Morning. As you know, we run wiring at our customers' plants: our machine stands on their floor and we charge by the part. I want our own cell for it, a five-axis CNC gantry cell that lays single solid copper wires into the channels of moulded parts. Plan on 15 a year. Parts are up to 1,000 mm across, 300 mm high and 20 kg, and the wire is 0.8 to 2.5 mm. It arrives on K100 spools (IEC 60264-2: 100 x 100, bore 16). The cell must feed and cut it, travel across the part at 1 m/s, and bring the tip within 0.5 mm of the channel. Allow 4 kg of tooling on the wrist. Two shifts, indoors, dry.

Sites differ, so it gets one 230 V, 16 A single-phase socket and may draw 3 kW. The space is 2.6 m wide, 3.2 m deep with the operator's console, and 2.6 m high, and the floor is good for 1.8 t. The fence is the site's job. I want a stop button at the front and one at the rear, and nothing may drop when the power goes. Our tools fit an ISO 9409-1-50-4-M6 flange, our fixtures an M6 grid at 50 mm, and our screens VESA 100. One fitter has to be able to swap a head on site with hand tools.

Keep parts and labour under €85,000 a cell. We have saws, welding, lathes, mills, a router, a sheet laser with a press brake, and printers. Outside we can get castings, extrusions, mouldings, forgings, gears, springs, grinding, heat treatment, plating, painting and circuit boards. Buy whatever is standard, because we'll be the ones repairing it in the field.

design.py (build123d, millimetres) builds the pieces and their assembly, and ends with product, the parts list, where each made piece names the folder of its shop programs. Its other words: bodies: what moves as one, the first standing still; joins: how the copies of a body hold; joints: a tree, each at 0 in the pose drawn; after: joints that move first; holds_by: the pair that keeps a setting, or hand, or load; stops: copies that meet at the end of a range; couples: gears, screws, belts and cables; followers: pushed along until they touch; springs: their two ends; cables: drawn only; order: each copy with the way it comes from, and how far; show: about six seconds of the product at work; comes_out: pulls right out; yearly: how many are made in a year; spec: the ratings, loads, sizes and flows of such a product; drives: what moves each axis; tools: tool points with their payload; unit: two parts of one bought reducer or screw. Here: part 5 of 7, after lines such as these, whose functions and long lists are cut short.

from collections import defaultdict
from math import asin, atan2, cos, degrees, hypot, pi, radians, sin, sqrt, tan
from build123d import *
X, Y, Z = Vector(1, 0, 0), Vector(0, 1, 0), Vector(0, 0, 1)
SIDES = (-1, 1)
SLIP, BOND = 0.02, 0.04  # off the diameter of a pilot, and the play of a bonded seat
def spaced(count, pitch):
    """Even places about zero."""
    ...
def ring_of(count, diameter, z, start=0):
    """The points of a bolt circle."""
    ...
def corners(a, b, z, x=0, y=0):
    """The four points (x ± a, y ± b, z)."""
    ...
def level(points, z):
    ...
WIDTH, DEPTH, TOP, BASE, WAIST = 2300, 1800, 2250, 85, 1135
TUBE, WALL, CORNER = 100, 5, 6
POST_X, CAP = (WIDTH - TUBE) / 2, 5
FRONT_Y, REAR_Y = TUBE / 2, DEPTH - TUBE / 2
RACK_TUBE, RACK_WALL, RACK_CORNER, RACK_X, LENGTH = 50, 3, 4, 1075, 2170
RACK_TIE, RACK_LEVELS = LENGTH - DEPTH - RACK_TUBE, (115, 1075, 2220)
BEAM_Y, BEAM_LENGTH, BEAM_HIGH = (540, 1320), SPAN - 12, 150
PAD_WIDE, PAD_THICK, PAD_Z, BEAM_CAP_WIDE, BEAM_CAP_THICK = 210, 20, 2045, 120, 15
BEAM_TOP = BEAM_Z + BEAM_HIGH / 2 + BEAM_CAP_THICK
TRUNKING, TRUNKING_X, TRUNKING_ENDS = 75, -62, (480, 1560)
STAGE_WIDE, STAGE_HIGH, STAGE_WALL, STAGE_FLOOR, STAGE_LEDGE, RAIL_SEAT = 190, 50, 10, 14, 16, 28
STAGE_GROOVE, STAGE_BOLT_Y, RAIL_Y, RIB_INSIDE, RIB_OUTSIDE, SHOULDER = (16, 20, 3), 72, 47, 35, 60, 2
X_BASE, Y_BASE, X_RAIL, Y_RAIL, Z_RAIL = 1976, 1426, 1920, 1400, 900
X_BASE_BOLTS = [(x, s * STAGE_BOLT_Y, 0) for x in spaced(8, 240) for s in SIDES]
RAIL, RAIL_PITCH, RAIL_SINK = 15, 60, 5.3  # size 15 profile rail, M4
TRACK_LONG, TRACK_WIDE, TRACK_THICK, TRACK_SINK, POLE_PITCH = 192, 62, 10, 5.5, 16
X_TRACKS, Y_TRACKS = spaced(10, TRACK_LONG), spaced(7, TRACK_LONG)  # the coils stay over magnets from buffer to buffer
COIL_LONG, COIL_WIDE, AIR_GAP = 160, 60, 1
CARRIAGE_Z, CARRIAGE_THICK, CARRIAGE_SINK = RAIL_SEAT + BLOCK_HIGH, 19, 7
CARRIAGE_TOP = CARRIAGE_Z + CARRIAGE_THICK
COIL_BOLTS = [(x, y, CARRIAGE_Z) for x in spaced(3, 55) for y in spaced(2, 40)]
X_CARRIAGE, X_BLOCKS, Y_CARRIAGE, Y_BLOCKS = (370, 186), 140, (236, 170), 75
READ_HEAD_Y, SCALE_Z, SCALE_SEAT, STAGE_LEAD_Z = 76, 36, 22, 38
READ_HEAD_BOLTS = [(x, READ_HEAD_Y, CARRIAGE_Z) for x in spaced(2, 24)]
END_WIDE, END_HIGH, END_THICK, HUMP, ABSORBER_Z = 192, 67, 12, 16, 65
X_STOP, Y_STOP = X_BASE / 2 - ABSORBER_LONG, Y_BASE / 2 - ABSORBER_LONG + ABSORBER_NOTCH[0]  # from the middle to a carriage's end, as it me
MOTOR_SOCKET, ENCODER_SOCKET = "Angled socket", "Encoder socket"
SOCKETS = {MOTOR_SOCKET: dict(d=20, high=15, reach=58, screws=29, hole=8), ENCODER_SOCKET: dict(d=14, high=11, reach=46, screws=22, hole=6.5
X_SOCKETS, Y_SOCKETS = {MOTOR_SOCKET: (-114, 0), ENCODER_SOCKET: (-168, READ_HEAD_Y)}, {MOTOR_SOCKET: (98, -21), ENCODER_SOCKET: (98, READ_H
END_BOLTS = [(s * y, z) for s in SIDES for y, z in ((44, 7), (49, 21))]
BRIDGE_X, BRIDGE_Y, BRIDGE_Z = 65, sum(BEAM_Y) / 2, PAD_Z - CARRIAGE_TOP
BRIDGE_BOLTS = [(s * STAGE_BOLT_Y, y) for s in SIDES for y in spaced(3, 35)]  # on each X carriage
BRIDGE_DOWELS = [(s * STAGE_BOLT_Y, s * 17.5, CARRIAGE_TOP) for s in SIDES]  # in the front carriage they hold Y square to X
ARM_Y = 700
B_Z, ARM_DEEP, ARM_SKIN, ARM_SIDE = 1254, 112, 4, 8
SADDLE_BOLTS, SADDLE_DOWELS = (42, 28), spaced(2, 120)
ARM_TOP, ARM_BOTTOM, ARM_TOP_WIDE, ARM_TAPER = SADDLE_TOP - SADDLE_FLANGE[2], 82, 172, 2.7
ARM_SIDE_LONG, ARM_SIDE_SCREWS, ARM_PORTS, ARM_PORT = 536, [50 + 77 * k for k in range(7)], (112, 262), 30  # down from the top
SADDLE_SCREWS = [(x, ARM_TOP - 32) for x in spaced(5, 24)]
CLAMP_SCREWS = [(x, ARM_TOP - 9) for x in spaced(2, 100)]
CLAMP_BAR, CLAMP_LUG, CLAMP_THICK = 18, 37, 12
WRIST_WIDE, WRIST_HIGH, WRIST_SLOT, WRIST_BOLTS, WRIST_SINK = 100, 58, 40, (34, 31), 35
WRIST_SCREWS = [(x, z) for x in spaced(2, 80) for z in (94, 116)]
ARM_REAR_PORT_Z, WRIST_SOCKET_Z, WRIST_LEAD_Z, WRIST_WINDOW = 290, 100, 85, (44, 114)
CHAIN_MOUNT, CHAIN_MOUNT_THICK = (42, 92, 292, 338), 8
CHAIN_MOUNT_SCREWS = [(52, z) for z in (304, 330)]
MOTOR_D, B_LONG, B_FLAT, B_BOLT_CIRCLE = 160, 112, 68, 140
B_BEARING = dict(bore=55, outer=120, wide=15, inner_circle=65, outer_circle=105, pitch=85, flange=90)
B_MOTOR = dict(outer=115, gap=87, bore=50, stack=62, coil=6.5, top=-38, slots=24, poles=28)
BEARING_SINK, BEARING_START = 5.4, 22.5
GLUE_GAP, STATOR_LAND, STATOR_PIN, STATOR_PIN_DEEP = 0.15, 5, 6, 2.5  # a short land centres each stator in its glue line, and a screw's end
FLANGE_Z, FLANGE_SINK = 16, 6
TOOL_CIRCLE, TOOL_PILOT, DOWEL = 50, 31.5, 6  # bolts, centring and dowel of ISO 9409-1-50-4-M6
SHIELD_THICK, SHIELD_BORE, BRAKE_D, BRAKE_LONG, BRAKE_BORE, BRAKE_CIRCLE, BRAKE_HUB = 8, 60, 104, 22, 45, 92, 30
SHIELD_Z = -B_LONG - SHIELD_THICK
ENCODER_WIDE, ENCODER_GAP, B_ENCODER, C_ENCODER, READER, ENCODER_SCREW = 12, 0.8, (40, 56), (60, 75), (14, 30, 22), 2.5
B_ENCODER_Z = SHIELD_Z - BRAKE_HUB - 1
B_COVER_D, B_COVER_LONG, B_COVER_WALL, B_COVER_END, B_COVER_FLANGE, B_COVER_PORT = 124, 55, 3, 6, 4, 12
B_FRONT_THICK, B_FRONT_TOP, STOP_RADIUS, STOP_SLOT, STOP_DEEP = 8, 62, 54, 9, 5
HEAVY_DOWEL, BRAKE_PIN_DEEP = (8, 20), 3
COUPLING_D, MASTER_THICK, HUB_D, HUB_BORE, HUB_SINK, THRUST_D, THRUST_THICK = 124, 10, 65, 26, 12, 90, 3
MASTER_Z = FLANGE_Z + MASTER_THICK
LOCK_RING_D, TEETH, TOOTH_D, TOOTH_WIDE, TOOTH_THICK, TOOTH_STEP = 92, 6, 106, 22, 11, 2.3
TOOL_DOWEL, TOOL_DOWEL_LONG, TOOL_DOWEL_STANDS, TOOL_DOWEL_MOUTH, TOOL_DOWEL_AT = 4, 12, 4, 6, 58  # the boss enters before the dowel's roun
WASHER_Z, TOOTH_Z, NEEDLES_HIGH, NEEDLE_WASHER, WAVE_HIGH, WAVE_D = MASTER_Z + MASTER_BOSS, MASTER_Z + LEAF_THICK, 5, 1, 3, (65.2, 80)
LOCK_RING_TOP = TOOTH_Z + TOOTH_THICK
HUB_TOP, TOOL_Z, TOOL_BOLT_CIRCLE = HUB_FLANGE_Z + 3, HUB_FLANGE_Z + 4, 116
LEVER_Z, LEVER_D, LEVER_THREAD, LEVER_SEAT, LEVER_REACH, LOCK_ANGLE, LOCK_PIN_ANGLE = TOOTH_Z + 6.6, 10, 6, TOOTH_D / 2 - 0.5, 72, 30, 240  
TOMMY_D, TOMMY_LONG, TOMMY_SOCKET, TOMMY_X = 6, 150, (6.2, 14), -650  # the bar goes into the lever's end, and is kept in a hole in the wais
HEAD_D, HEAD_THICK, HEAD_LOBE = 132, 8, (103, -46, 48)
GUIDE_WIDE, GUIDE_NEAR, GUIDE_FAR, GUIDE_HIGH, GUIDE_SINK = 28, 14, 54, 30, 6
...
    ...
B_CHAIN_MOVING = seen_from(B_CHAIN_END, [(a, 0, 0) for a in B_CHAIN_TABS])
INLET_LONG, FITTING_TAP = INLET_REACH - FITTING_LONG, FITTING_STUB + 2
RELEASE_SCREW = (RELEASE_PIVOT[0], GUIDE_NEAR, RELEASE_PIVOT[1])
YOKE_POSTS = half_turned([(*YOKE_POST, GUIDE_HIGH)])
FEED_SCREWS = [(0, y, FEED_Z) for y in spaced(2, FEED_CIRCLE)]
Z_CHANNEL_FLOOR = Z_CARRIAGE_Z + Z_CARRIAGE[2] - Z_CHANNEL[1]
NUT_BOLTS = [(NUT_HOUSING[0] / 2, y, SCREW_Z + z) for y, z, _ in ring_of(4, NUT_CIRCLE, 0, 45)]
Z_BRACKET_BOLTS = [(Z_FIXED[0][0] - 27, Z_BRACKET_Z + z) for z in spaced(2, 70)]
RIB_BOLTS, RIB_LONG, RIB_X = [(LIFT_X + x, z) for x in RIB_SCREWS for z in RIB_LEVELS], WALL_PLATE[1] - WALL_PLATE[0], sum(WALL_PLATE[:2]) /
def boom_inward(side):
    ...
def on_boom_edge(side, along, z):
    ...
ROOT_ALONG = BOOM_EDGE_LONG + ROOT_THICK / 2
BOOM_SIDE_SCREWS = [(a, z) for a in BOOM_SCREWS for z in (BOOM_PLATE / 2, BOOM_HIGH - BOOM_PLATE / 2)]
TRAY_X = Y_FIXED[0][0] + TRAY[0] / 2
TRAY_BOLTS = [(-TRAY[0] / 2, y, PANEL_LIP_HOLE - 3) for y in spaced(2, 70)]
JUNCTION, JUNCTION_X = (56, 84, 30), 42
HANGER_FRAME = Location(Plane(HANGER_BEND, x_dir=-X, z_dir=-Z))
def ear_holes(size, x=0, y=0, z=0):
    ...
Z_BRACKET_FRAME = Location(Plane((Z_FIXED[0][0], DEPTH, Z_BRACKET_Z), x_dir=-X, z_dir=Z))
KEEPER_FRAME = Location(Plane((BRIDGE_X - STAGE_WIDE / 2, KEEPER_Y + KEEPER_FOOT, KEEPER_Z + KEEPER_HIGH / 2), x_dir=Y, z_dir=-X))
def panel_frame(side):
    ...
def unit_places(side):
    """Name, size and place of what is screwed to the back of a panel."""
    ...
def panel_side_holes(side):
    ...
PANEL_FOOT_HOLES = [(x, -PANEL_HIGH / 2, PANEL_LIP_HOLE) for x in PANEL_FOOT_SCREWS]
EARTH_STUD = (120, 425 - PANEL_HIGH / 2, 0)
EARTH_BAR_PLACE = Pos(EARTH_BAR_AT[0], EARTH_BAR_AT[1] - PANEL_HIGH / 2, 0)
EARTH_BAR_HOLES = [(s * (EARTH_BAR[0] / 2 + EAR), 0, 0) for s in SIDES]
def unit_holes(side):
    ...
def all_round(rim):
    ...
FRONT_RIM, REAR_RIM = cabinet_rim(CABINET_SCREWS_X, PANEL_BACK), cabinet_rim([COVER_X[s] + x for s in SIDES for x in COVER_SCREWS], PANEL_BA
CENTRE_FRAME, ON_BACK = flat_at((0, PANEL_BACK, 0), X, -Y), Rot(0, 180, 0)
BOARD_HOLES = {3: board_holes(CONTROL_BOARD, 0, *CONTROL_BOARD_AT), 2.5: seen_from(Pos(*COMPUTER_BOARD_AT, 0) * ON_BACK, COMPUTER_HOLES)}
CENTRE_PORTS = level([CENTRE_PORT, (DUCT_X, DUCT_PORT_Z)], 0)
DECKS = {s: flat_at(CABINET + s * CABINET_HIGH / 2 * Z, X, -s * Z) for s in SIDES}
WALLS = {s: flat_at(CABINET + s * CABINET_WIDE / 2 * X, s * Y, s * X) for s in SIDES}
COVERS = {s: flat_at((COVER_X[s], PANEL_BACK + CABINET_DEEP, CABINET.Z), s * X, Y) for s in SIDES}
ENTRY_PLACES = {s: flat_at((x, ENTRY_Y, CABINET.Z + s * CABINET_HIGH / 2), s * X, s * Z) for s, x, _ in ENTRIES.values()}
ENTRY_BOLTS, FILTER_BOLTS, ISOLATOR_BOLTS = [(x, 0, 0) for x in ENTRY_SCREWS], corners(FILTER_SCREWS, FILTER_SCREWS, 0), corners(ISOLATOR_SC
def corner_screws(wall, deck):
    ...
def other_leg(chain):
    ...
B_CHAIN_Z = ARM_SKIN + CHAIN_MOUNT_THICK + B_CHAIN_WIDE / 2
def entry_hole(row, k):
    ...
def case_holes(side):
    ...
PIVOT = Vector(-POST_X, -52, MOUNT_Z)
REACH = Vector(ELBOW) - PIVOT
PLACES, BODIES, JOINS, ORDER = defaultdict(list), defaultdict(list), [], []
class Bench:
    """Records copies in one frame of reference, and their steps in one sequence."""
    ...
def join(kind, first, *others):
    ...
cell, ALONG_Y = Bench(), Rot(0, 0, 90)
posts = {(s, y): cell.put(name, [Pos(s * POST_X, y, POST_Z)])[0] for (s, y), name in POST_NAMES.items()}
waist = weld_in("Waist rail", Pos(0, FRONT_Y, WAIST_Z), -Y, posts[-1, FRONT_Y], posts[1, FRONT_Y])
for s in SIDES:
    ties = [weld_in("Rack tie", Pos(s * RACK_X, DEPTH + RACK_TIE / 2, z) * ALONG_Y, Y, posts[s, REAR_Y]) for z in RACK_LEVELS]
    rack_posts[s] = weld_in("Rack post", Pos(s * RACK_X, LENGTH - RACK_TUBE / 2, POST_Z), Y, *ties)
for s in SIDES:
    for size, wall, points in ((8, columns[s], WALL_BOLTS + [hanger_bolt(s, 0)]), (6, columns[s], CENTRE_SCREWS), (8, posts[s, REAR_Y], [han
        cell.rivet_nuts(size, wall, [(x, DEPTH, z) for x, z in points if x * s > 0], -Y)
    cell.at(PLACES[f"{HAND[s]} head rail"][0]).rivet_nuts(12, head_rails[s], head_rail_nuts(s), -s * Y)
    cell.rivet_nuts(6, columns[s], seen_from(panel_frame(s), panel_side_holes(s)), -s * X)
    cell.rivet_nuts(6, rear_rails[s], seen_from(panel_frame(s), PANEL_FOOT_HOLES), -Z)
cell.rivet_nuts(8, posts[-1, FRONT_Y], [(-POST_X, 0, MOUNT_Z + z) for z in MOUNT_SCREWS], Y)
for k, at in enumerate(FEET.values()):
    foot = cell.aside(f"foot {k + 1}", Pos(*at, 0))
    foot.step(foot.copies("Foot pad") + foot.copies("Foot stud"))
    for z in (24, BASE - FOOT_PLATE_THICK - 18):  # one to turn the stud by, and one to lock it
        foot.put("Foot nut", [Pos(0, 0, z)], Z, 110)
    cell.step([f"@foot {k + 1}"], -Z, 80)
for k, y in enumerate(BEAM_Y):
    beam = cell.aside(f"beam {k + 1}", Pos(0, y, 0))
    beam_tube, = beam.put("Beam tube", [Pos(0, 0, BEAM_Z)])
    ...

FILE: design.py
def lay_rails(stage, name, long, y, z):
    stage.put(name, [Pos(0, s * y, z) for s in SIDES])
    stage.screws("Cap screw M4x16", rail_bolts(long, y, z + RAIL - RAIL_SINK), -Z)


STAGE_SOCKETS = []


def build_stage(name, axis, frame, fixed, moving, long, rail_long, tracks, blocks, at, stop, sockets, turn, switched=True):
    """A linear motor stage, with its carriage at that place along it. The magnets pull the coil with 1.3 kN, so the carriage is
    run on from the rails' end over a bare stretch, and the last two tracks are laid behind it. It comes off the same way."""
    def lay_tracks(places):
        for x in places:
            stage.put("Magnet track", [Pos(x, 0, STAGE_FLOOR)])
        stage.screws("Cap screw M4x12", track_bolts(places, STAGE_FLOOR + TRACK_THICK - TRACK_SINK), -Z)

    stage = cell.aside(name, frame, fixed)
    base, = stage.put(f"{axis} base")
    lay_rails(stage, f"{axis} rail", rail_long, RAIL_Y, RAIL_SEAT)
    lay_tracks(tracks[:-2])
    join("glue", base, *stage.put(f"{axis} scale"))
    if switched:
        stage.put("Limit switch", [Pos(*p) for p in switch_places(stop)])
        stage.screws("Cap screw M3x12", shifted(switch_bolts(switch_places(stop)), 6 * Z), -Z)
    carriage = stage.aside(name + " carriage", Pos(at, 0, 0), moving)
    carriage.put(f"{axis} carriage")
    carriage.step(carriage.copies("Motor coil") + carriage.copies("Read head"), -Z)
    carriage.screws("Cap screw M5x20", level(COIL_BOLTS, CARRIAGE_TOP - CARRIAGE_SINK), -Z)
    carriage.screws("Cap screw M3x16", level(READ_HEAD_BOLTS, CARRIAGE_TOP - CARRIAGE_SINK), -Z)
    carriage.put("Rail block", [Pos(*p) for p in block_places(blocks, RAIL_Y, RAIL_SEAT)], -Z)
    carriage.screws("Cap screw M4x16", block_bolts(blocks, RAIL_Y, CARRIAGE_TOP - CARRIAGE_SINK), -Z)
    STAGE_SOCKETS.append((moving, carriage.frame, sockets, {kind: carriage.socket(kind, Location((*place, CARRIAGE_TOP), (0, 0, turn))) for kind, place in sockets.items()}))
    stage.step([f"@{name} carriage"], X, long)
    lay_tracks(tracks[-2:])
    for s in SIDES:
        end, seat = stage.at(flat_at((s * long / 2, 0, 0), s * Y, s * X)), facing((0, ABSORBER_Z, 0), Z)
        end.put("End plate")
        end.screws("Button screw M6x25", level(END_BOLTS, END_THICK), -Z)
        end.step(end.copies(f"{axis} absorber", seat) + end.copies(f"{axis} plunger", seat), Y, 40)
        end.screws("Button screw M6x20", [(0, ABSORBER_Z, END_THICK)], -Z)
    cell.step(["@" + name], -Z, 100)


for k, frame in enumerate(X_STAGES):
    build_stage(f"X stage {k + 1}", "X", frame, "frame", "bridge", X_BASE, X_RAIL, X_TRACKS, X_BLOCKS, BRIDGE_X, X_STOP, X_SOCKETS, (180, 0)[k], switched=k == 1)
    cell.at(frame).screws("Cap screw M6x35", level(X_BASE_BOLTS, -PAD_THICK), Z)
cell.at(X_STAGES[0] * Pos(BRIDGE_X, 0, 0), "bridge").dowels("X carriage-1", BRIDGE_DOWELS, -Z)
build_stage("Y stage", "Y", Y_STAGE, "bridge", "arm", Y_BASE, Y_RAIL, Y_TRACKS, Y_BLOCKS, ARM_Y - BRIDGE_Y, Y_STOP, Y_SOCKETS, 180)
bridge, slide = cell.at(body="bridge"), cell.at(Y_STAGE * Pos(ARM_Y - BRIDGE_Y, 0, 0), "arm")
bridge.screws("Cap screw M6x25", [(BRIDGE_X + x, at + y, BRIDGE_Z - STAGE_LEDGE) for at in BEAM_Y for x, y in BRIDGE_BOLTS], Z)
bridge_lugs = [bridge.earth(at, -Z) for at in BRIDGE_EARTHS]
arm_lug = slide.earth(ARM_EARTH, -Z)
slide.dowels("Y carriage-1", [(0, y, CARRIAGE_TOP) for y in SADDLE_DOWELS], -Z)


# ---- B motor and arm
def build_motor(bench, axis, turning, bearing, motor):
    """The stator goes into the housing from behind. Shaft, bearing and rotor follow from the front as one, down two long studs in the bearing's
    bolt holes and inside a sleeve of 0.5 shim that keeps the magnets off the stator; studs and sleeve are then taken out."""
    housing, = bench.put(f"{axis} housing")
    stator = bench.step(bench.copies(f"{axis} stator") + bench.copies(f"{axis} windings"), -Z, 140)
    join("glue", housing, stator[0])
    bench.screws("Set screw M6x12", [stator_pin(motor, motor["outer"] / 2 - STATOR_PIN_DEEP + 12)], -Y)
    spindle = bench.aside(f"{axis} spindle", body=turning)
    shaft, = spindle.put(f"{axis} shaft")
    spindle.step(bench.copies(f"{axis} outer ring") + spindle.copies(f"{axis} inner ring"), -Z, 190)
    spindle.screws("Cap screw M5x20", bearing_bolts(bearing, "inner", FLANGE_Z - FLANGE_SINK), -Z)
    join("glue", shaft, *spindle.put(f"{axis} rotor", (), -Z, 170))
    bench.step([f"@{axis} spindle"], Z, 200)
    bench.screws("Cap screw M5x20", bearing_bolts(bearing, "outer", -BEARING_SINK), -Z)
    return shaft


def fit_encoder_ring(bench, axis, size, shoulder):
    ring = bench.at(Pos(0, 0, shoulder - ENCODER_WIDE))
    ring.put(f"{axis} encoder ring", (), -Z)
    ring.screws("Set screw M3x5", [(0, (size[0] - SLIP) / 2 + 5, ENCODER_SCREW)], -Y, 12)


ARM = Pos(BRIDGE_X, ARM_Y, B_Z)
B_FRAME = ARM * flat_at((0, -ARM_DEEP / 2, 0), X, -Y)
HEAD = B_FRAME * Pos(0, 0, TOOL_Z + HEAD_THICK)
wrist = cell.aside("wrist", B_FRAME, "arm")
b_shaft = build_motor(wrist, "B", "head", B_BEARING, B_MOTOR)
wrist.put("B front plate")
wrist.screws("Black screw M4x16", ring_of(4, B_BOLT_CIRCLE, B_FRONT_THICK, 45), -Z)
wrist.put("B shield", (), -Z)
turning = wrist.at(body="head")
wrist.step(wrist.copies("Brake") + turning.copies("Brake disc"), -Z)
wrist.screws("Cap screw M4x30", ring_of(3, BRAKE_CIRCLE, BRAKE_Z, 60), Z)
turning.screws("Set screw M4x8", [(0, BRAKE_BORE / 2 - BRAKE_PIN_DEEP + 8, BRAKE_SCREW_Z)], -Y)
fit_encoder_ring(turning, "B", B_ENCODER, B_ENCODER_Z)
wrist.put("Ring reader", [Pos(reader_place(B_ENCODER), 0, BRAKE_Z - READER[2])], -Z)
wrist.screws("Cap screw M3x30", reader_bolts(B_ENCODER, BRAKE_Z - READER[2]), Z)
b_cover, = wrist.put("B cover", [Pos(0, 0, SHIELD_Z)], -Z)
wrist.grommets("Cover grommet", b_cover, shifted([B_BRAKE_PORT], SHIELD_Z * Z), Z)
wrist.screws("Cap screw M4x20", ring_of(4, B_BOLT_CIRCLE, SHIELD_Z - B_COVER_FLANGE, 45), Z)
b_encoder_socket = wrist.socket(ENCODER_SOCKET, Pos(0, 0, SHIELD_Z) * B_COVER_SOCKET)
wrist.dowels("B housing-1", B_DOWELS, -Y)
wrist = Bench(ARM, "arm", wrist.steps)
wrist.put("Wrist block")
wrist.screws("Cap screw M6x35", corners(*WRIST_BOLTS, B_FLAT + WRIST_HIGH - WRIST_SINK), -Z)
b_motor_socket = wrist.socket(MOTOR_SOCKET, WRIST_SOCKET)

arm = cell.at(ARM, "arm")
arm.put("Arm saddle", (), -Z)
arm.screws("Cap screw M6x30", corners(*SADDLE_BOLTS, ARM_TOP), Z)
back = arm.at(ARM_BACK)
skin = back.aside("arm back")
sheet, = skin.put("Arm back")
join("press", sheet, *skin.put("Reel stud", [Pos(at) for at in REEL_STUDS], -Z, 20))
back.step(["@arm back"], path=[back.way(15 * Z), back.way(-100 * Y)])
back.grommets("Arm grommet", sheet, [(0, ARM_REAR_PORT_Z, ARM_SKIN)], -Z)
back.screws("Black screw M5x12", level(SADDLE_SCREWS, ARM_SKIN), -Z)
arm.step(["@wrist"], -Z, 80)
back.screws("Black screw M5x12", level(WRIST_SCREWS, ARM_SKIN), -Z)
for s in SIDES:
    down, inward = Vector(-s * sin(radians(ARM_TAPER)), 0, -cos(radians(ARM_TAPER))), Vector(-s * cos(radians(ARM_TAPER)), 0, sin(radians(ARM_TAPER)))
    side = arm.at(flat_at((s * ARM_TOP_WIDE / 2, 0, ARM_TOP), down, inward))
    side.grommets("Side grommet", *side.put("Arm side", (), -Z, 30), [(ARM_PORTS[s > 0], 0, 0)], Z)
back.screws("Black screw M3x10", level(ARM_EDGE_SCREWS, ARM_SKIN), -Z)
front = arm.at(flat_at((0, -ARM_DEEP / 2, 0), X, -Y))
skin, UNION = front.aside("arm front"), Pos(0, LINER_Z, ARM_SKIN)
skin.put("Arm front")
skin.put("Liner union", [UNION], Z, 30)
skin.put("Union nut", [facing((0, LINER_Z, 0), Z)], -Z, 30)
front.step(["@arm front"])
front.screws("Black screw M5x12", level(SADDLE_SCREWS + WRIST_SCREWS, ARM_SKIN), -Z)
front.screws("Black screw M3x10", level(ARM_EDGE_SCREWS, ARM_SKIN), -Z)
front = front.at(Pos(0, 0, ARM_SKIN))
front.put("Arm clamp")
front.screws("Gold screw M5x25", level(CLAMP_SCREWS, CLAMP_THICK), -Z)
front.put("Chain mount")
front.screws("Black screw M4x12", level(CHAIN_MOUNT_SCREWS, CHAIN_MOUNT_THICK), -Z)

# ---- Reel. Its spring pinches it between two washers, so that it doesn't run on; the knob is tightened on the axle's end, and comes off to change it
REEL = flat_at((0, REEL_Y, REEL_Z), Y, X)
holder = arm.at(REEL_CORNER)
holder.put("Reel bracket", (), Y, 30)
holder.screws("Reel nut", shifted(REEL_BRACKET_BOLTS, REEL_BRACKET[2] * Y), -Y, 12)
holder = arm.at(REEL)
holder.put("Reel axle", [Pos(0, 0, -REEL_SEAT)], Z, 30)
holder.screws("Axle screw, thread lock", [(0, 0, REEL_CORNER.position.X)], Z, 24)
holder.put("Reel washer", [Pos(0, 0, -REEL_SEAT)], Z, REEL_AXLE_LONG + 10)
holder.at(body="reel").put("Wire reel", (), Z, REEL_AXLE_LONG + 10)
holder.put("Reel washer", [Pos(0, 0, REEL_WIDE / 2)], Z, 30)
holder.put("Reel spring", [Pos(0, 0, REEL_SEAT)], Z, 30)
holder.put("Reel knob", [Pos(0, 0, REEL_SEAT + REEL_SPRING_FITTED)], Z, 30)

# ---- Tool coupling. The head's leaf ring goes on the master plate's boss and dowel. A turn of 30 degrees drives the lock ring's teeth up on the leaves,
# and the wave spring then holds them down through a needle bearing with 300 N, which is 18 N m against tilting. Greased that takes 4 N m, and dry 8.6:
# 23 and 48 N on the tommy bar, 180 off the axis. A screw pins the ring.
coupling_half = cell.aside("master", B_FRAME, "head")
master, = coupling_half.put("Master plate")
join("press", master, *coupling_half.put("Heavy dowel", [Pos(0, -STOP_RADIUS, B_FRONT_THICK - 4)], -Z), *coupling_half.put("Tool dowel", [Pos(TOOL_DOWEL_AT, 0, MASTER_Z + TOOL_DOWEL_STANDS - TOOL_DOWEL_LONG)]))
flange = cell.at(B_FRAME, "head")
join("press", b_shaft, *flange.put("Flange dowel", [Pos(TOOL_CIRCLE / 2, 0, FLANGE_Z - 7)]))
flange.step(["@master"])
flange.dowels(*flange.put("Leaf ring"), HEAD_DOWELS, -Z, "Small dowel")
hub = flange.aside("hub")
hub.put("Coupling hub")
hub.put("Wave spring", [Pos(0, 0, LOCK_RING_TOP + NEEDLES_HIGH)], -Z)
hub.step(hub.copies("Needle washer", Pos(0, 0, LOCK_RING_TOP + NEEDLES_HIGH - NEEDLE_WASHER)) + hub.at(body="lock ring").copies("Needle cage", Pos(0, 0, LOCK_RING_TOP)), -Z)
hub.at(body="lock ring").put("Lock ring", (), -Z)
hub.put("Thrust washer", [Pos(0, 0, WASHER_Z)], -Z)
flange.step(["@hub"])
flange.screws("Cap screw M6x35", level(TOOL_BOLTS, HUB_TOP - HUB_SINK), -Z)
flange.at(body="lock ring").put("Lock lever", [facing((-LEVER_SEAT, 0, LEVER_Z), X)], -X, 15)
LOCK_PIN = LOCK_PIN_WAY * -(TOOTH_D / 2 - 4 + 12) + Z * LEVER_Z
flange.at(body="lock pin").screws("Set screw M4x12", [LOCK_PIN], LOCK_PIN_WAY)

# ---- Wire head
FEED = flat_at((-GUIDE_WIDE / 2 - FEED_PLATE_THICK, 0, FEED_Z), Y, X)

B_CHAIN_FRAME = B_FRAME * Pos(0, 0, B_CHAIN_Z)
cell.at(B_CHAIN_FRAME, "arm").put("B chain")
cell.at(B_CHAIN_FRAME, "arm").screws("Black screw M4x10", level(B_CHAIN_FIXED, 3 - B_CHAIN_WIDE / 2), -Z)
disc = cell.aside("head plate", HEAD, "head")
disc.put("Head plate")
disc.put("B end link", [Pos(0, 0, -HEAD_THICK)], -Z)
disc.screws("Button screw M4x12", B_CHAIN_MOVING, -Z)
head = cell.at(HEAD, "head")
head.step(["@head plate"])
head.screws("Cap screw M4x12", ring_of(TEETH, TOOL_BOLT_CIRCLE, -4.4, 15), -Z)
guide = head.aside("upper guide")
guide.put("Guide block")
guide.at(body="release").put("Release lever", [flat_at((0, GUIDE_NEAR - RELEASE_PLAY, 0), X, -Y)], -Y, 10)
guide.put("Pivot screw", [facing(RELEASE_SCREW, Y)], -Y, 15)
head.step(["@upper guide"])
head.put("Shear block", [Rot(0, 0, 180)])
head.screws("Cap screw M3x30", shifted(half_turned(GUIDE_BOLTS), -GUIDE_SINK * Z), -Z)
shear = head.at(body="knife")
shear.put("Shear knife", [flat_at((0, KNIFE_Y, KNIFE_Z), Y, X)], -X, 70)  # it runs in a film of PTFE grease, and comes out to the left once the feeder is off
head.step(head.copies("Shear servo") + shear.copies("Shear output"), X, 20)
head.screws("Cap screw M4x45", shifted(SHEAR_BOLTS, -SHEAR_SINK * Z), -Z)
feeder = head.aside("feeder")
feeder.put("Feed plate", [FEED * Pos(0, -FEED_Z, 0)])
feeder.step(feeder.copies("Feed motor", FEED) + feeder.at(body="roller").copies("Feed shaft", FEED), -X, 30)
feeder.screws("Cap screw M2.5x6", shifted(FEED_SCREWS, -GUIDE_WIDE / 2 * X), -X)
roller = feeder.at(flat_at((0, 0, FEED_Z), Z, X), "roller")
join("glue", *roller.put("Feed roller", (), Z, 30), *roller.put("Roller tyre", (), Z, 20))
roller.screws("Set screw M3x5", [(ROLLER_HUB / 2, 0, ROLLER_SCREW_X)], -X)
head.step(["@feeder"], -X, 70)
head.screws("Cap screw M3x10", [(FEED.position.X, s * FEED_PLATE_BOLT[0], FEED_PLATE_BOLT[1]) for s in SIDES], X)
idler = head.aside("idler", body="yoke")
idler.put("Idler yoke")
IDLER_AXIS = flat_at((0, 0, IDLER_Z), Y, X)
IDLER_SEAT = IDLER_AXIS * Pos(0, 0, -IDLER[2] / 2)
idler.step(idler.copies("Idler inner ring", IDLER_SEAT) + idler.at(body="idler").copies("Idler outer ring", IDLER_SEAT), -Z, 20)
idler.put("Idler shim", [IDLER_SEAT * Pos(0, 0, z) for z in (-IDLER_SHIM[1], IDLER[2])], -Z, 20)
idler.put("Idler axle", [IDLER_AXIS * Pos(0, 0, -YOKE_SLOT / 2)], X, 25)
head.step(["@idler"], Z, 30)
SPRING_SEATS = level(YOKE_POSTS, GUIDE_HIGH + YOKE_SEAT)
springs = head.put("Idler spring", [Pos(*p) for p in SPRING_SEATS], Z, 20)
head.put("Shoulder screw", [Pos(*p) for p in YOKE_POSTS], Z, 25)
head.put("Inlet tube", [facing((0, GUIDE_FAR, WIRE_Z), -Y)], Y, 15)
head.put("Inlet fitting", [facing((0, GUIDE_FAR + INLET_LONG, WIRE_Z), -Y)], Y, 15)
head.put("Nozzle", [facing((0, -GUIDE_FAR, WIRE_Z), Y)], -Y, 15)
head.put("Nozzle tip", [facing((0, TIP_LONG - TIP_REACH, WIRE_Z), Y)], -Y, 10)


def mount_board(bench, name, holes, standoff="Standoff", screw="Button screw M3x6", high=STANDOFF):
    bench.put(standoff, [Pos(*p) for p in holes], Z, 12)
    bench.put(name, [Pos(0, 0, high)], Z, 30)
    bench.screws(screw, level(holes, high + BOARD_THICK), -Z)


mount_board(head.at(Pos(HEAD_BOARD_X, 0, 0)), "Head board", board_holes(HEAD_BOARD, 0), "Long standoff", high=HEAD_STANDOFF)

# ---- Rear wall and Z stage
wall = cell.at(flat_at((0, DEPTH + WALL_THICK, 0), X, -Y))
wall.put("Wall plate", (), -Z)
wall.screws("Cap screw M8x30", [(x, z, 0) for x, z in WALL_BOLTS if z not in RIB_LEVELS], Z)
cell.put("Wall rib", [Pos(RIB_X, DEPTH + WALL_THICK + RIB_DEEP / 2, z) for z in RIB_LEVELS], Y)
wall.screws("Cap screw M8x35", [(x, z, -WALL) for x, z in WALL_BOLTS if z in RIB_LEVELS], Z, RIB_DEEP + 40)
wall.screws("Cap screw M8x16", level(RIB_BOLTS, -WALL), Z, RIB_DEEP + 20)
lift_stage = cell.aside("Z stage", Z_STAGE)
lift_stage.put("Z base")
lay_rails(lift_stage, "Z rail", Z_RAIL, Z_RAIL_Y, Z_RAIL_SEAT)
slide = lift_stage.at(Pos(Z_CARRIAGE_X, 0, 0), "lift")
slide.put("Rail block", [Pos(*p) for p in block_places(Z_BLOCKS, Z_RAIL_Y, Z_RAIL_SEAT)], X, Z_BASE)
SCREW_AXIS = flat_at((0, 0, SCREW_Z), Z, X)
spindle = slide.aside("ball screw")
turning = Bench(Z_STAGE * SCREW_AXIS, "screw", spindle.steps)
spindle.step(turning.copies("Ball screw") + spindle.copies("Ball nut", Pos(NUT_HOUSING[0] / 2, 0, 0) * SCREW_AXIS))
spindle.put("Nut housing", (), -X, Z_BASE / 2 + 80)
spindle.screws("Cap screw M5x20", shifted(NUT_BOLTS, 10 * X), -X)
slide.step(["@ball screw"])
slide.put("Z carriage")
slide.screws("Cap screw M4x12", block_bolts(Z_BLOCKS, Z_RAIL_Y, Z_CHANNEL_FLOOR - 4.5), -Z)
slide.screws("Cap screw M5x16", corners(*NUT_HOUSING_BOLTS, Z_CHANNEL_FLOOR - 5.5), -Z)
caps = {s: lift_stage.at(flat_at((s * Z_BASE / 2, 0, 0), s * Y, s * X)) for s in SIDES}
for s, cap in caps.items():
    cap.put("Z cap")
    cap.screws("Cap screw M5x30", level(Z_CAP_BOLTS, Z_CAP_THICK - Z_CAP_SINK), -Z)
    cap.put(*(("Stop rod", [Pos(0, Z_BUFFER_Z, -Z_POSTS[s])]) if Z_POSTS[s] else ("Buffer", [facing((0, Z_BUFFER_Z, 0), Z)])), Y, 40)
    cap.screws("Cap screw M6x25", [(0, Z_BUFFER_Z, Z_CAP_THICK - Z_CAP_DEEP_SINK)], -Z)
caps[1].put("Buffer", [facing((0, Z_BUFFER_Z, -Z_POSTS[1]), Z)], -Z, 15)
lift_stage.put("Z cover", [Pos(0, 0, Z_CAP_HIGH - Z_COVER_THICK)])
for cap in caps.values():
    cap.screws("Cap screw M3x25", level(Z_COVER_BOLTS, Z_CAP_THICK - Z_CAP_DEEP_SINK), -Z)
axis, turning = lift_stage.at(SCREW_AXIS), lift_stage.at(SCREW_AXIS, "screw")
BEARING_WIDE = SCREW_BEARING[2]
for name, at, way in (("Thrust", SCREW_SHOULDER, Z), ("Thrust", SCREW_SHOULDER + BEARING_WIDE, Z), ("Floating", -SCREW_SHOULDER - 2 - BEARING_WIDE, -Z)):
    rings = axis.step(axis.copies(f"{name} bearing outer ring", Pos(0, 0, at)) + turning.copies(f"{name} bearing inner ring", Pos(0, 0, at)), way, 100)
    join("press", "Ball screw-1", rings[1])
join("snap", "Ball screw-1", *turning.put("Circlip", [Pos(0, 0, -SCREW_SHOULDER - 3 - BEARING_WIDE)], -Z, 40))
cover = axis.at(Pos(0, 0, -BELL_X))
cover.put("Bearing cover", (), -Z)
cover.screws("Black screw M4x12", ring_of(4, SERVO_CIRCLE, -BEARING_COVER_THICK, 45), Z)
turning.put("Screw lock nut", [Pos(0, 0, SCREW_SHOULDER + 2 * BEARING_WIDE)], Z, 80)
bell, turning = axis.at(Pos(0, 0, BELL_X)), turning.at(Pos(0, 0, BELL_X))
bell.put("Bell housing", (), Z, 80)
for s in SIDES:  # the key comes down through the motor's screw holes
    bell.screws("Cap screw M4x20", [p for p in ring_of(4, SERVO_CIRCLE, BELL_FLANGE, 45) if p[1] * s > 0], -Z, path=[bell.way(24 * Z), bell.way(s * 70 * Y)])
join("clamp", *turning.put("Bellows coupling", (), Z, 70), "Ball screw-1", "Z motor shaft-1")
bell.step(bell.copies("Z motor", Pos(0, 0, BELL_LONG)) + turning.copies("Z motor shaft", Pos(0, 0, BELL_LONG)))
bell.screws("Cap screw M5x16", ring_of(4, SERVO_CIRCLE, BELL_LONG + 8, 45), -Z)
mounted, FROM_INSIDE = cell.at(Z_STAGE), 750
mounted.step(["@Z stage"], Z, 120)
mounted.screws("Black screw M5x20", Z_FOOT_BOLTS, -Z, FROM_INSIDE)
mounted.put("Lift switch", [Pos(*p) for p in Z_SWITCHES], Z, FROM_INSIDE)
mounted.screws("Cap screw M3x12", level(switch_bolts(Z_SWITCHES), 6), -Z, FROM_INSIDE)

# ---- Cantilever, C motor and bed
BOOM, C_FRAME = Pos(LIFT_X, C_Y, BOOM_Z), Pos(LIFT_X, C_Y, C_Z)
boom = cell.at(BOOM, "lift")
box = boom.aside("cantilever")
box.put("Root plate")
lift_lug = box.earth(LIFT_EARTH, -Z)
for name, z in (("Boom bottom", 0), ("Boom top", BOOM_HIGH - BOOM_PLATE)):
    box.put(name, [Pos(0, 0, z)], -Y, 20)
    box.screws("Cap screw M6x25", [(x, ROOT_Y + ROOT_THICK - CHORD_SINK, z + BOOM_PLATE / 2) for x in CHORD_SCREWS], -Y)
nose = box.at(flat_at((0, BOOM_NOSE, BOOM_HIGH / 2), X, -Y))
nose.put("Nose plate")
nose.put("Nose cap", [Pos(0, 0, NOSE_THICK)])
nose.screws("Gold screw M5x25", level(NOSE_SCREWS[:4], NOSE_THICK + NOSE_CAP), -Z)
nose.screws("Gold screw M5x12", level(NOSE_SCREWS[4:], NOSE_THICK + NOSE_CAP), -Z)
boom.step(["@cantilever"], -Y)
boom.screws("Cap screw M8x40", [(x, ROOT_Y, z) for x, z in ROOT_BOLTS], Y)
for s in SIDES:
    along = Vector(s * sin(radians(BOOM_SPLAY)), cos(radians(BOOM_SPLAY)), 0)
    boom.put("Boom side", [flat_at(Vector(on_boom_edge(s, 0, 0)) - boom_inward(s) * BOOM_SIDE * (s < 0), along, along.cross(Z))], -boom_inward(s), 20, path=[boom.way(-20 * boom_inward(s)), boom.way(-150 * Y)])
    boom.screws("Gold screw M5x16", shifted([on_boom_edge(s, a, z) for a, z in BOOM_SIDE_SCREWS], -boom_inward(s) * BOOM_SIDE), boom_inward(s))
    boom.screws("Button screw M6x16", shifted([on_boom_edge(s, ROOT_ALONG, z) for z in ROOT_SCREWS], -boom_inward(s) * BOOM_SIDE), boom_inward(s), path=[boom.way(-20 * boom_inward(s)), boom.way(-150 * Y)])
table = cell.aside("C motor", C_FRAME, "lift")
c_shaft = build_motor(table, "C", "bed", C_BEARING, C_MOTOR)
fit_encoder_ring(table.at(body="bed"), "C", C_ENCODER, C_ENCODER_Z)
table.at(body="bed").dowels(c_shaft, [BED_DOWEL], -Z)
seal_ring, = table.put("Seal ring")
table.screws("Button screw M4x16", ring_of(6, C_BOLT_CIRCLE, C_TOP + SEAL[2]), -Z)
join("press", seal_ring, *table.put("Shaft seal", [Pos(0, 0, C_TOP)]))
foot = table.aside("pedestal")
foot.dowels(*foot.put("Pedestal"), PEDESTAL_DOWELS, Z)
foot.put("Ring reader", [Pos(reader_place(C_ENCODER), 0, PEDESTAL_FLOOR)])
foot.screws("Cap screw M3x30", reader_bolts(C_ENCODER, PEDESTAL_FLOOR + READER[2]), -Z)
table.step(["@pedestal"], -Z)
table.screws("Cap screw M4x45", ring_of(6, C_BOLT_CIRCLE, C_BOTTOM - PEDESTAL_FLANGE), Z)
c_encoder_socket = table.socket(ENCODER_SOCKET, PEDESTAL_SOCKET)
terminals = table.aside("terminal cover")
terminals.put("Terminal cover")
terminals.put("Motor socket", [facing(TERMINAL_PORT, -X)], X, 15)
terminals.put("Socket nut", [facing(Vector(TERMINAL_PORT) - TERMINAL_WALL * X, X)], -X, 9, path=[terminals.way(-9 * X), terminals.way(40 * Y)])
table.step(["@terminal cover"], -Y, 30)
table.screws("Cap screw M3x12", [(0, TERMINAL_SEAT, z) for z in TERMINAL_SCREWS], Y)
boom.step(["@C motor"], Z, 15)
boom.screws("Cap screw M8x25", corners(PEDESTAL_BOLTS, PEDESTAL_BOLTS, BOOM_HIGH - BOOM_PLATE), Z, BOOM_HIGH + 30)
bed = cell.at(C_FRAME * Pos(0, 0, FLANGE_Z), "bed")
bed.put("Bed", (), Z, 9)
bed.screws("Cap screw M6x16", level(BED_BOLTS, BED_THICK - BED_SINK), -Z, 90)

# ---- Panels and electrics
panel_lugs = []
for s, name in ((-1, "Drive panel"), (1, "Mains panel")):
    panel = cell.at(panel_frame(s))
    panel.clinch_nuts(4, *panel.put(name, (), -Z), level(unit_holes(s), SHEET), Z)
    panel.screws("Button screw M6x16", shifted(panel_side_holes(s), s * SHEET * X), -s * X)
    panel.screws("Button screw M6x16", shifted(PANEL_FOOT_HOLES, SHEET * Y), -Y)
    for name, size, at in unit_places(s):
        panel.put(name, [Pos(*at, 0) * ON_BACK], -Z)
        panel.screws("Button screw M4x8", ear_holes(size, *at, -3), Z)
    panel_lugs.append(panel.earth(EARTH_STUD, Z))
bar = panel.at(EARTH_BAR_PLACE * ON_BACK)
bar.put("Earth bar")
bar.screws("Button screw M4x8", level(EARTH_BAR_HOLES, 3), -Z)
panel = cell.at(CENTRE_FRAME)
sheet, = panel.put("Centre panel", (), -Z)
panel.grommets("Panel grommet", sheet, CENTRE_PORTS, Z)
for size, points in BOARD_HOLES.items():
    panel.clinch_nuts(size, sheet, level(points, SHEET), Z)
panel.screws("Button screw M6x16", level(CENTRE_SCREWS, 0), Z)
mount_board(panel.at(Pos(*CONTROL_BOARD_AT, 0) * ON_BACK), "Control board", board_holes(CONTROL_BOARD, 0))
mount_board(panel.at(Pos(*COMPUTER_BOARD_AT, 0) * ON_BACK), "Computer board", COMPUTER_HOLES, "Small standoff", "Cap screw M2.5x6")
cell.put("Cable duct", [Pos(DUCT_X, DEPTH - DUCT / 2, DUCT_ENDS[0])], -Y, 200)
cell.screws("Button screw M5x12", [(DUCT_X, DEPTH - 2, z) for z in DUCT_SCREWS], Y)
cell.put("Duct nut", [facing((DUCT_X, DEPTH + SHEET, z), -Y) for z in DUCT_SCREWS[1:]], Y, 12)
cabinet = cell.aside("cabinet")
for (name, (s, _, _)), deck in zip(ENTRIES.items(), ("Cabinet roof", "Cabinet floor")):
    part = cabinet.aside(deck.lower())
    sheet, = part.put(deck, [DECKS[s]])
    for points, way in ((FRONT_RIM[0][s], Y), (REAR_RIM[0][s], -Y), (corner_screws(-1, s), X), (corner_screws(1, s), -X), (seen_from(ENTRY_PLACES[s], ENTRY_BOLTS), -s * Z)):
        part.clinch_nuts(5, sheet, shifted(points, SHEET * way), way)
    entry = part.at(ENTRY_PLACES[s])
    entry.put(name)
    entry.screws("Button screw M5x10", level(ENTRY_BOLTS, 4), -Z)
    if s > 0:
        part.put("Cord gland", [Pos(*GLAND_AT)], Z, 20)
        part.put("Gland nut", [facing(Vector(GLAND_AT) - SHEET * Z, Z)], -Z, 15)
for s, name, grille in ((-1, "Fan wall", "Filter fan"), (1, "Isolator wall", "Outlet filter")):
    part = cabinet.aside(name.lower())
    wall = part.at(WALLS[s])
    sheet, = wall.put(name)
    for points, way in ((FRONT_RIM[1][s], Y), (REAR_RIM[1][s], -Y)):
        part.clinch_nuts(5, sheet, shifted(points, SHEET * way), way)
    vent = wall.at(Pos(0, s * FILTER_Z, SHEET))
    vent.clinch_nuts(4, sheet, level(FILTER_BOLTS, -SHEET), -Z)
    vent.put(grille)
    vent.screws("Button screw M4x8", level(FILTER_BOLTS, 3), -Z)
    if s > 0:
        switch = wall.at(Pos(*ISOLATOR_AT, 0))
        switch.put("Isolator", [ON_BACK], -Z)
        switch.put("Isolator handle", [Pos(0, 0, SHEET)], Z, 30)
        switch.screws("Button screw M4x16", level(ISOLATOR_BOLTS, SHEET + HANDLE_PLATE[1]), -Z)
        wall.clinch_nuts(4, sheet, level([CABINET_EARTH], SHEET), Z)
        panel_lugs.append(wall.earth(CABINET_EARTH, Z))
cabinet.step(["@fan wall"], -X)
for s, name in ((-1, "cabinet floor"), (1, "cabinet roof")):
    cabinet.step(["@" + name], X)
    cabinet.screws("Button screw M5x10", shifted(corner_screws(-1, s), -SHEET * X), X)
cabinet.step(["@isolator wall"], X, 120)
cabinet.screws("Button screw M5x10", shifted(corner_screws(1, -1) + corner_screws(1, 1), SHEET * X), -X)
cell.step(["@cabinet"], Y, 450)
for points in (FRONT_RIM[0][-1], *FRONT_RIM[1].values()):
    cell.screws("Button screw M5x10", shifted(points, -SHEET * Y), Y, FROM_INSIDE)
cell.screws("Button screw M5x10", shifted(FRONT_RIM[0][1], -SHEET * Y), Y, path=[cell.way(move) for move in (-60 * Y, -300 * Z, -FROM_INSIDE * Y)])
cell.put("Cabinet cover", COVERS.values(), Y, 150)
cell.screws("Button screw M5x10", shifted(all_round(REAR_RIM), SHEET * Y), -Y)
for s, name in ((-1, "Computer"), (1, "Backup supply")):
    hanger = cell.at(Pos(HANGER_RAIL_X[s], DEPTH, HANGER_RAIL_Z[s]))
    hanger.put("Hanger rail", (), Y)
    hanger.screws("Cap screw M8x20", [(x, HANGER_RAIL[2], HANGER_RAIL[1] / 2) for x in HANGER_RAIL_BOLTS], -Y)
    hanger.put(name, [Pos(CASES[s][1], 0, 0)], -Z)
    hanger.screws("Button screw M6x16", shifted(case_holes(s), (CASES[s][1], 0, HANGER_RAIL[2])), -Z)
station = cell.at(flat_at((POST_X, DEPTH - TUBE, STOP_STATION_Z), X, -Y))
station.step(station.copies("Stop station") + station.copies("Station mushroom", Pos(0, 0, 64)))
station.screws("Cap screw M4x12", level(STOP_STATION_SCREWS, 5), -Z, 110)
setter = cell.at(Pos(SETTER_X, FRONT_Y, WAIST))
setter.step(setter.copies("Tool setter") + setter.copies("Setter probe") + setter.copies("Setter plug", facing((76, 0, 27), -X)))
setter.screws("Cap screw M6x16", [(x, 0, 8) for x in SETTER_SCREWS], -Z, 90)
join("rests", *cell.put("Tommy bar", [Pos(TOMMY_X, FRONT_Y, WAIST - TUBE + WALL)], Z, TUBE + 20), waist)

# ---- Cable chains
X_BRACKET_X = {leg: (holes[0][0] + holes[1][0]) / 2 for leg, holes in (("fixed", X_FIXED), ("moving", X_MOVING))}
cell.put("Chain bracket", [flat_at((X_BRACKET_X["fixed"], X_FIXED[0][1], PAD_Z + PAD_THICK + CHAIN_BRACKET[1]), -Y, X)])
cell.screws("Button screw M5x12", shifted(PAD_BRACKET_BOLTS, CHAIN_BRACKET[1] * Z), -Z)
bridge.put("Chain bracket", [flat_at((X_BRACKET_X["moving"], X_MOVING[0][1], BRIDGE_Z), Y, X)])
bridge.screws("Button screw M5x12", shifted(BRIDGE_BRACKET_BOLTS, CHAIN_BRACKET[1] * Z), -Z)
bridge.clinch_nuts(5, *bridge.put("Tray hanger", [HANGER_FRAME], Z, 30), shifted(Y_FIXED, -HANGER_THICK * X), -X)
bridge.screws("Button screw M5x10", shifted(HANGER_BOLTS, HANGER_THICK * Z), -Z)
tray = bridge.aside("tray", Pos(TRAY_X, HANGER_Y, TRAY_Z))
sheet, = tray.put("Chain tray")
tray.clinch_nuts(4, sheet, ear_holes(JUNCTION, JUNCTION_X), -Z)
tray.clinch_nuts(4, sheet, shifted(TRAY_BOLTS, SHEET * X), X)
tray.put("Junction box", [Pos(JUNCTION_X, 0, SHEET)])
tray.screws("Button screw M4x8", ear_holes(JUNCTION, JUNCTION_X, 0, SHEET + 3), -Z)
bridge.put("Chain keeper", [KEEPER_FRAME], -X, 20)
bridge.screws("Button screw M4x10", shifted(KEEPER_BOLTS, -HANGER_THICK * X), X)
cell.put("Z chain bracket", [Z_BRACKET_FRAME], -Y)
cell.screws("Button screw M5x16", [(x, DEPTH - CHAIN_BRACKET[1], z) for x, z in Z_BRACKET_BOLTS], Y)
for axis, chain, frame, bodies in (("X", X_CHAIN, X_CHAIN_FRAME, ("frame", "bridge")), ("Y", Y_CHAIN, Y_CHAIN_FRAME, ("bridge", "arm")), ("Z", Z_CHAIN, Z_CHAIN_FRAME, ("frame", "lift"))):
    for name, leg, way in ((f"{axis} end link", chain["link"], -LEG_SIDE[chain["link"]] * Y), (f"{axis} chain", other_leg(chain), -X)):
        end = cell.at(frame, bodies[leg == "moving"])
        end.put(name, (), way, 70)
        end.screws("Button screw M5x12" if end.body in ("arm", "lift") else "Button screw M5x10", shifted(chain_holes(chain, leg), -LEG_SIDE[leg] * CHAIN_TAB * Y), LEG_SIDE[leg] * Y, 70)
bridge.step(["@tray"], -Z, 100)
bridge.screws("Button screw M4x8", seen_from(Pos(TRAY_X - HANGER_THICK, HANGER_Y, TRAY_Z), TRAY_BOLTS), X)
cell.put("Top trunking", [Pos(TRUNKING_X, TRUNKING_ENDS[0], BEAM_TOP + TRUNKING / 2)])
cell.screws("Button screw M6x10", [(TRUNKING_X, y, BEAM_TOP + 1.2) for y in BEAM_Y], -Z)

MAINS_PLUG = flat_at((780, 2060, 27), Y, X)
cell.put("Mains plug", [MAINS_PLUG], Y, 200)

clip = cell.at(Pos(RACK_X, DEPTH + RACK_TIE * 0.75, RACK_LEVELS[2] - RACK_TUBE / 2))
clip.rivet_nuts(5, ties[-1], [(0, 0, 0)], Z)
clip.put("Cord clip", (), -Z, 30)
clip.screws("Button screw M5x16", [(0, 0, -CORD_CLIP[2])], Z)

for s in SIDES:
    cell.grommets("Post grommet", posts[-1, FRONT_Y], [(-POST_X, FRONT_Y + s * TUBE / 2, SLEEVE_PORT_Z)], -s * Y)
console = cell.aside("console")
console.step(console.copies("Console mount", Pos(-POST_X, 0, MOUNT_Z)) + console.copies("Console arm", Location(PIVOT, (0, 0, degrees(atan2(REACH.Y, REACH.X))))) + console.copies("Console carrier", CONSOLE))
cell.step(["@console"], -Y)
cell.screws("Cap screw M8x25", [(-POST_X, -8, MOUNT_Z + z) for z in MOUNT_SCREWS], Y)
buttons = cell.aside("button box", SCREEN * Pos(BOX_X, 0, 0))
button_box, = buttons.put("Button box")
join("press", button_box, *buttons.put("Box insert", [facing(p, Z) for p in BOX_SCREWS], -Z, 10))  # they are melted in
for name, y in BOX_BUTTONS.items():
    buttons.step(buttons.copies(f"{name} button", Pos(0, y, 0)) + buttons.copies(f"{name} cap", Pos(0, y, 9)))
    buttons.put("Button nut", [Pos(0, y, -BOX_WALL - 4)], -Z)
buttons.put("USB socket", [Pos(0, 34, -24)])
buttons.put("Button nut", [Pos(0, 34, -32)], -Z)
buttons.put("Box back", [Pos(-BOX_X, 0, -SCREEN_SIZE[2] - BOX_BACK)], -Z)
buttons.screws("Black screw M3x6", shifted(BOX_SCREWS, -BOX_BACK * Z), Z)
screen = cell.at(SCREEN)
screen.step(["@button box"], Z, 20)
screen.put("Screen", (), Z, 30)
screen.screws("Button screw M4x16", shifted(VESA_HOLES, -(BOX_BACK + 4) * Z), Z)
desk = cell.at(CONSOLE)
join("rests", *desk.put("Keyboard", [Pos(-20, -190, KEY_TRAY[5])], Z, 30), "Console carrier-1")
join("rests", *desk.put("Mouse", [Location((270, -228, KEY_TRAY[4] + 17), (0, 0, 25))], Z, 30), "Console carrier-1")


CABLES = []


def point(frame, *at):
    return list((frame * Pos(*at)).position)


def cable(kind, *runs, radius=0):
    """Each run is a body and the corners of the way on it. They are rounded to 3.3 diameters, or to a corner's own fourth number."""
    through = []
    for body, way in runs:
        at = [Vector(tuple(p)[:3]) for p in way]
        legs = [b - a for a, b in zip(at, at[1:])]
        marks = [(at[0], legs[0])]
        for p, corner, before, after in zip(way[1:], at[1:], legs, legs[1:]):
            bend = (*p, radius or 3.3 * kind[0])[3]
            reach = min(bend * tan(radians(before.get_angle(after)) / 2), (corner - marks[-1][0]).length, after.length * (1 if after is legs[-1] else 0.5))
            marks += [(corner - before.normalized() * reach, before), (corner + after.normalized() * reach, after)]
        marks.append((at[-1], legs[-1]))
        through += [[body, [round(v, 1) for v in p], [round(v, 3) for v in d.normalized()]] for k, (p, d) in enumerate(marks) if not k or (p - marks[k - 1][0]).length > 1]
    CABLES.append({"d": kind[0], "finish": kind[1], "through": through})


def in_chain(chain, frame, out, across):
    """The way through a chain from its fixed end, in a lane so far outside its middle line and so far across it."""
    r = chain["radius"] + out
    return [point(frame, chain["fixed"], r, across), *[(*point(frame, -r, s * r, across), r) for s in (1, -1)], point(frame, chain["moving"], -r, across)]


def terminal(name, row, k, copy=0):
    """Terminal k of the upper (1) or lower (-1) row of an electrical unit."""
    _, high, deep = {"Servo drive": DRIVE, "Contactor": CONTACTOR, "Junction box": JUNCTION, "Isolator": ISOLATOR}.get(name) or UNITS[name][0]
    return point(PLACES[name][copy], spaced(4, 9)[k], row * (high / 2 - 9), deep)


def plug(board, name):
    return point(PLACES[board][0], *(HEAD_PLUGS if board == "Head board" else CONTROL_PLUGS)[name], BOARD_THICK + PLUG_HIGH)


def out_to(at, y):
    """From a terminal straight back."""
    return [at, (at[0], y, at[2])]


def jumper(kind, a, b, y):
    cable(kind, ("frame", out_to(a, y) + out_to(b, y)[::-1]))


def tail(name, socket):
    """Where the cable leaves a socket's plug."""
    return point(socket, 0, SOCKETS[name]["reach"], SOCKETS[name]["high"])


def leave(start, name, row, k):
    """From a terminal, and out of the cabinet through that hole of an entry."""
    x, y, z = point(PLACES[name][0], *entry_hole(row, k), -45 - 11 * k)
    return [*out_to(start, y), (start[0], y, z), (x, y, z), point(PLACES[name][0], *entry_hole(row, k), 60)]


def enter(z, row, k, end):
    """From under the cabinet at that height, in through its floor and to a terminal."""
    way = leave(end, "Floor entry", row, k)[:-1]
    return [(*way[-1][:2], z), *way[::-1]]


BEHIND = PANEL_BACK + DRIVE[2] + 30  # the first free plane behind the drives
FROM_DRIVE = {kind: [terminal("Servo drive", 1, k, copy) for copy in range(len(DRIVES_X))] for kind, k in ((MOTOR, 3), (ENCODER, 0))}
# The X chain is 44 x 23.4 inside: four motor cables lie in one layer, and the seven others in a second. The Y chain is 74 wide inside, and takes its six in one
X_LAYERS, X_LANES, Y_LANES, X_EXIT = (-6.2, 4), (spaced(4, 10.8), spaced(7, 6.2)), spaced(6, 12), BRIDGE_X - X_CARRIAGE[0] / 2


def overhead(start, lane, layer, row=None):
    """Through the cabinet's roof, over the rear lintel, through the trunking and the X chain: the run on the frame, and the start of that on the bridge."""
    across, z = X_LANES[layer][lane], TOP + 6 + 10 * layer
    way, chain = leave(start, "Roof entry", layer if row is None else row, lane), in_chain(X_CHAIN, X_CHAIN_FRAME, X_LAYERS[layer], across)
    x, (end, y, low), back = TRUNKING_X + across - 8, chain[0], way[-1][1]
    return ("frame", [*way, (x, back, z - 70), (x, back, z), (x, y, z), (x, y, low), (end - 5, y, low)]), chain


def to_arm(chain, lane):
    """On from the X chain, round the tray's hanger and through the Y chain: the run on the bridge, and the start of that on the arm."""
    _, y, z = chain[-1]
    onward = in_chain(Y_CHAIN, Y_CHAIN_FRAME, 0, Y_LANES[lane])
    x, (left, end, low), back = X_EXIT - 12 * lane, onward[0], HANGER_Y + HANGER_LONG / 2 + 90
    return ("bridge", [*chain, (x, y, z), (x, back, z), (x, back, low), (left, back, low), (left, end + 50, low)]), onward


# Each coil and read head has a short lead to its socket on the carriage. All that follows stays within the carriage's length or below the end plates
for body, carriage, places, _ in STAGE_SOCKETS:
    for kind, name, start in ((MOTOR_LEAD, MOTOR_SOCKET, COIL_LONG / 2), (LEAD, ENCODER_SOCKET, 18)):
        x, y = places[name]
        cable(kind, (body, [point(carriage, *at) for at in ((start * x / abs(x), y, STAGE_LEAD_Z), (x, y, STAGE_LEAD_Z), (x, y, CARRIAGE_TOP))]), radius=3 * kind[0])
for layer, (kind, name) in enumerate(((MOTOR, MOTOR_SOCKET), (ENCODER, ENCODER_SOCKET))):
    *x_ends, y_end = (tail(name, sockets[name]) for *_, sockets in STAGE_SOCKETS)
    for k, (s, end) in enumerate(zip(SIDES, x_ends)):
        fixed_run, chain = overhead(FROM_DRIVE[kind][k], k, layer)
        (_, y, z), x = chain[-1], end[0]
        cable(kind, fixed_run, ("bridge", [*chain, (x, y, z), (x, y + s * 130, z), (x, y + s * 200, end[2]), end]))
    fixed_run, chain = overhead(FROM_DRIVE[kind][2], 2, layer)
    bridge_run, onward = to_arm(chain, 1 - layer)
    (x, _, z), y = onward[-1], y_end[1]
    under = [(x, y, z - 7), (y_end[0] - 33, y, z - 7), (y_end[0] - 15, y, y_end[2])] if layer else [(x, y, z)]
    cable(kind, fixed_run, bridge_run, ("arm", [*onward, *under, y_end]))


def into_arm(start, lane, layer, y_lane, y, z):
    """All the way to the arm, and in at its upper left port, so far off the port's middle."""
    fixed_run, chain = overhead(start, lane, layer)
    bridge_run, onward = to_arm(chain, y_lane)
    (x, end, high), port = onward[-1], arm_edge(ARM_PORTS[0])[1] + z
    loop = end + 75 + 11 * y_lane
    return fixed_run, bridge_run, [*onward, (x, loop, high), (x - 30, loop, B_Z + port), point(ARM, -ARM_TOP_WIDE / 2 - 60, y, port), point(ARM, y, y, port)]


for layer, (kind, x, swing, end) in enumerate(((MOTOR, -4.5, 110, tail(MOTOR_SOCKET, b_motor_socket)), (ENCODER, 6, 130, tail(ENCODER_SOCKET, b_encoder_socket)))):
    *runs, way = into_arm(FROM_DRIVE[kind][3], 3, layer, 3 - layer, x, -4)
    way += [point(ARM, x, x, ARM_REAR_PORT_Z), point(ARM, x, swing, ARM_REAR_PORT_Z), point(ARM, x, swing, ARM_REAR_PORT_Z - 65)]
    cable(kind, *runs, ("arm", [*way, (*end[:2], end[2] + 22), end]))
winding, socket = point(B_FRAME, 0, B_FLAT - 13, B_LEAD_Z), point(b_motor_socket, 0, 0, 0)
cable(MOTOR_LEAD, ("arm", [winding, (*winding[:2], socket[2]), socket]))
brake, behind = point(B_FRAME, *B_BRAKE_PORT[:2], BRAKE_Z), ARM_DEEP / 2 + SHIELD_THICK + B_COVER_LONG + 15
cable(LEAD, ("arm", [brake, point(ARM, 0, behind, B_BRAKE_PORT[1]), point(ARM, 0, behind, WRIST_LEAD_Z), point(ARM, 0, 25, WRIST_LEAD_Z), point(ARM, 0, 25, WRIST_SOCKET_Z - 3)]))
reader = point(B_FRAME, reader_place(B_ENCODER), 0, BRAKE_Z - READER[2])
cable(LEAD, ("arm", [reader, point(b_encoder_socket, 0, 0, 0)]))
*runs, way = into_arm(plug("Control board", "Head"), 4, 1, 5, 0, 7)
edge, port = arm_edge(ARM_PORTS[1])
B_CHAIN_WAY = [along_runs(B_CHAIN_START, -90, B_CHAIN_RUNS, run_length(B_CHAIN_RUNS) * k / 20) for k in range(21)]
OVER_BOARD, SHEAR_LOOP = HEAD_STANDOFF + 34, HEAD_LOBE[0] + 22
mouth, link = point(B_CHAIN_FRAME, *B_CHAIN_START, 0), plug("Head board", "Link")
way += [point(ARM, 0, 0, port), point(ARM, edge + 35, 0, port), (BRIDGE_X + edge + 35, mouth[1], B_Z + port + 10), (*mouth[:2], mouth[2] + 30), *[point(B_CHAIN_FRAME * at) for at in B_CHAIN_WAY]]
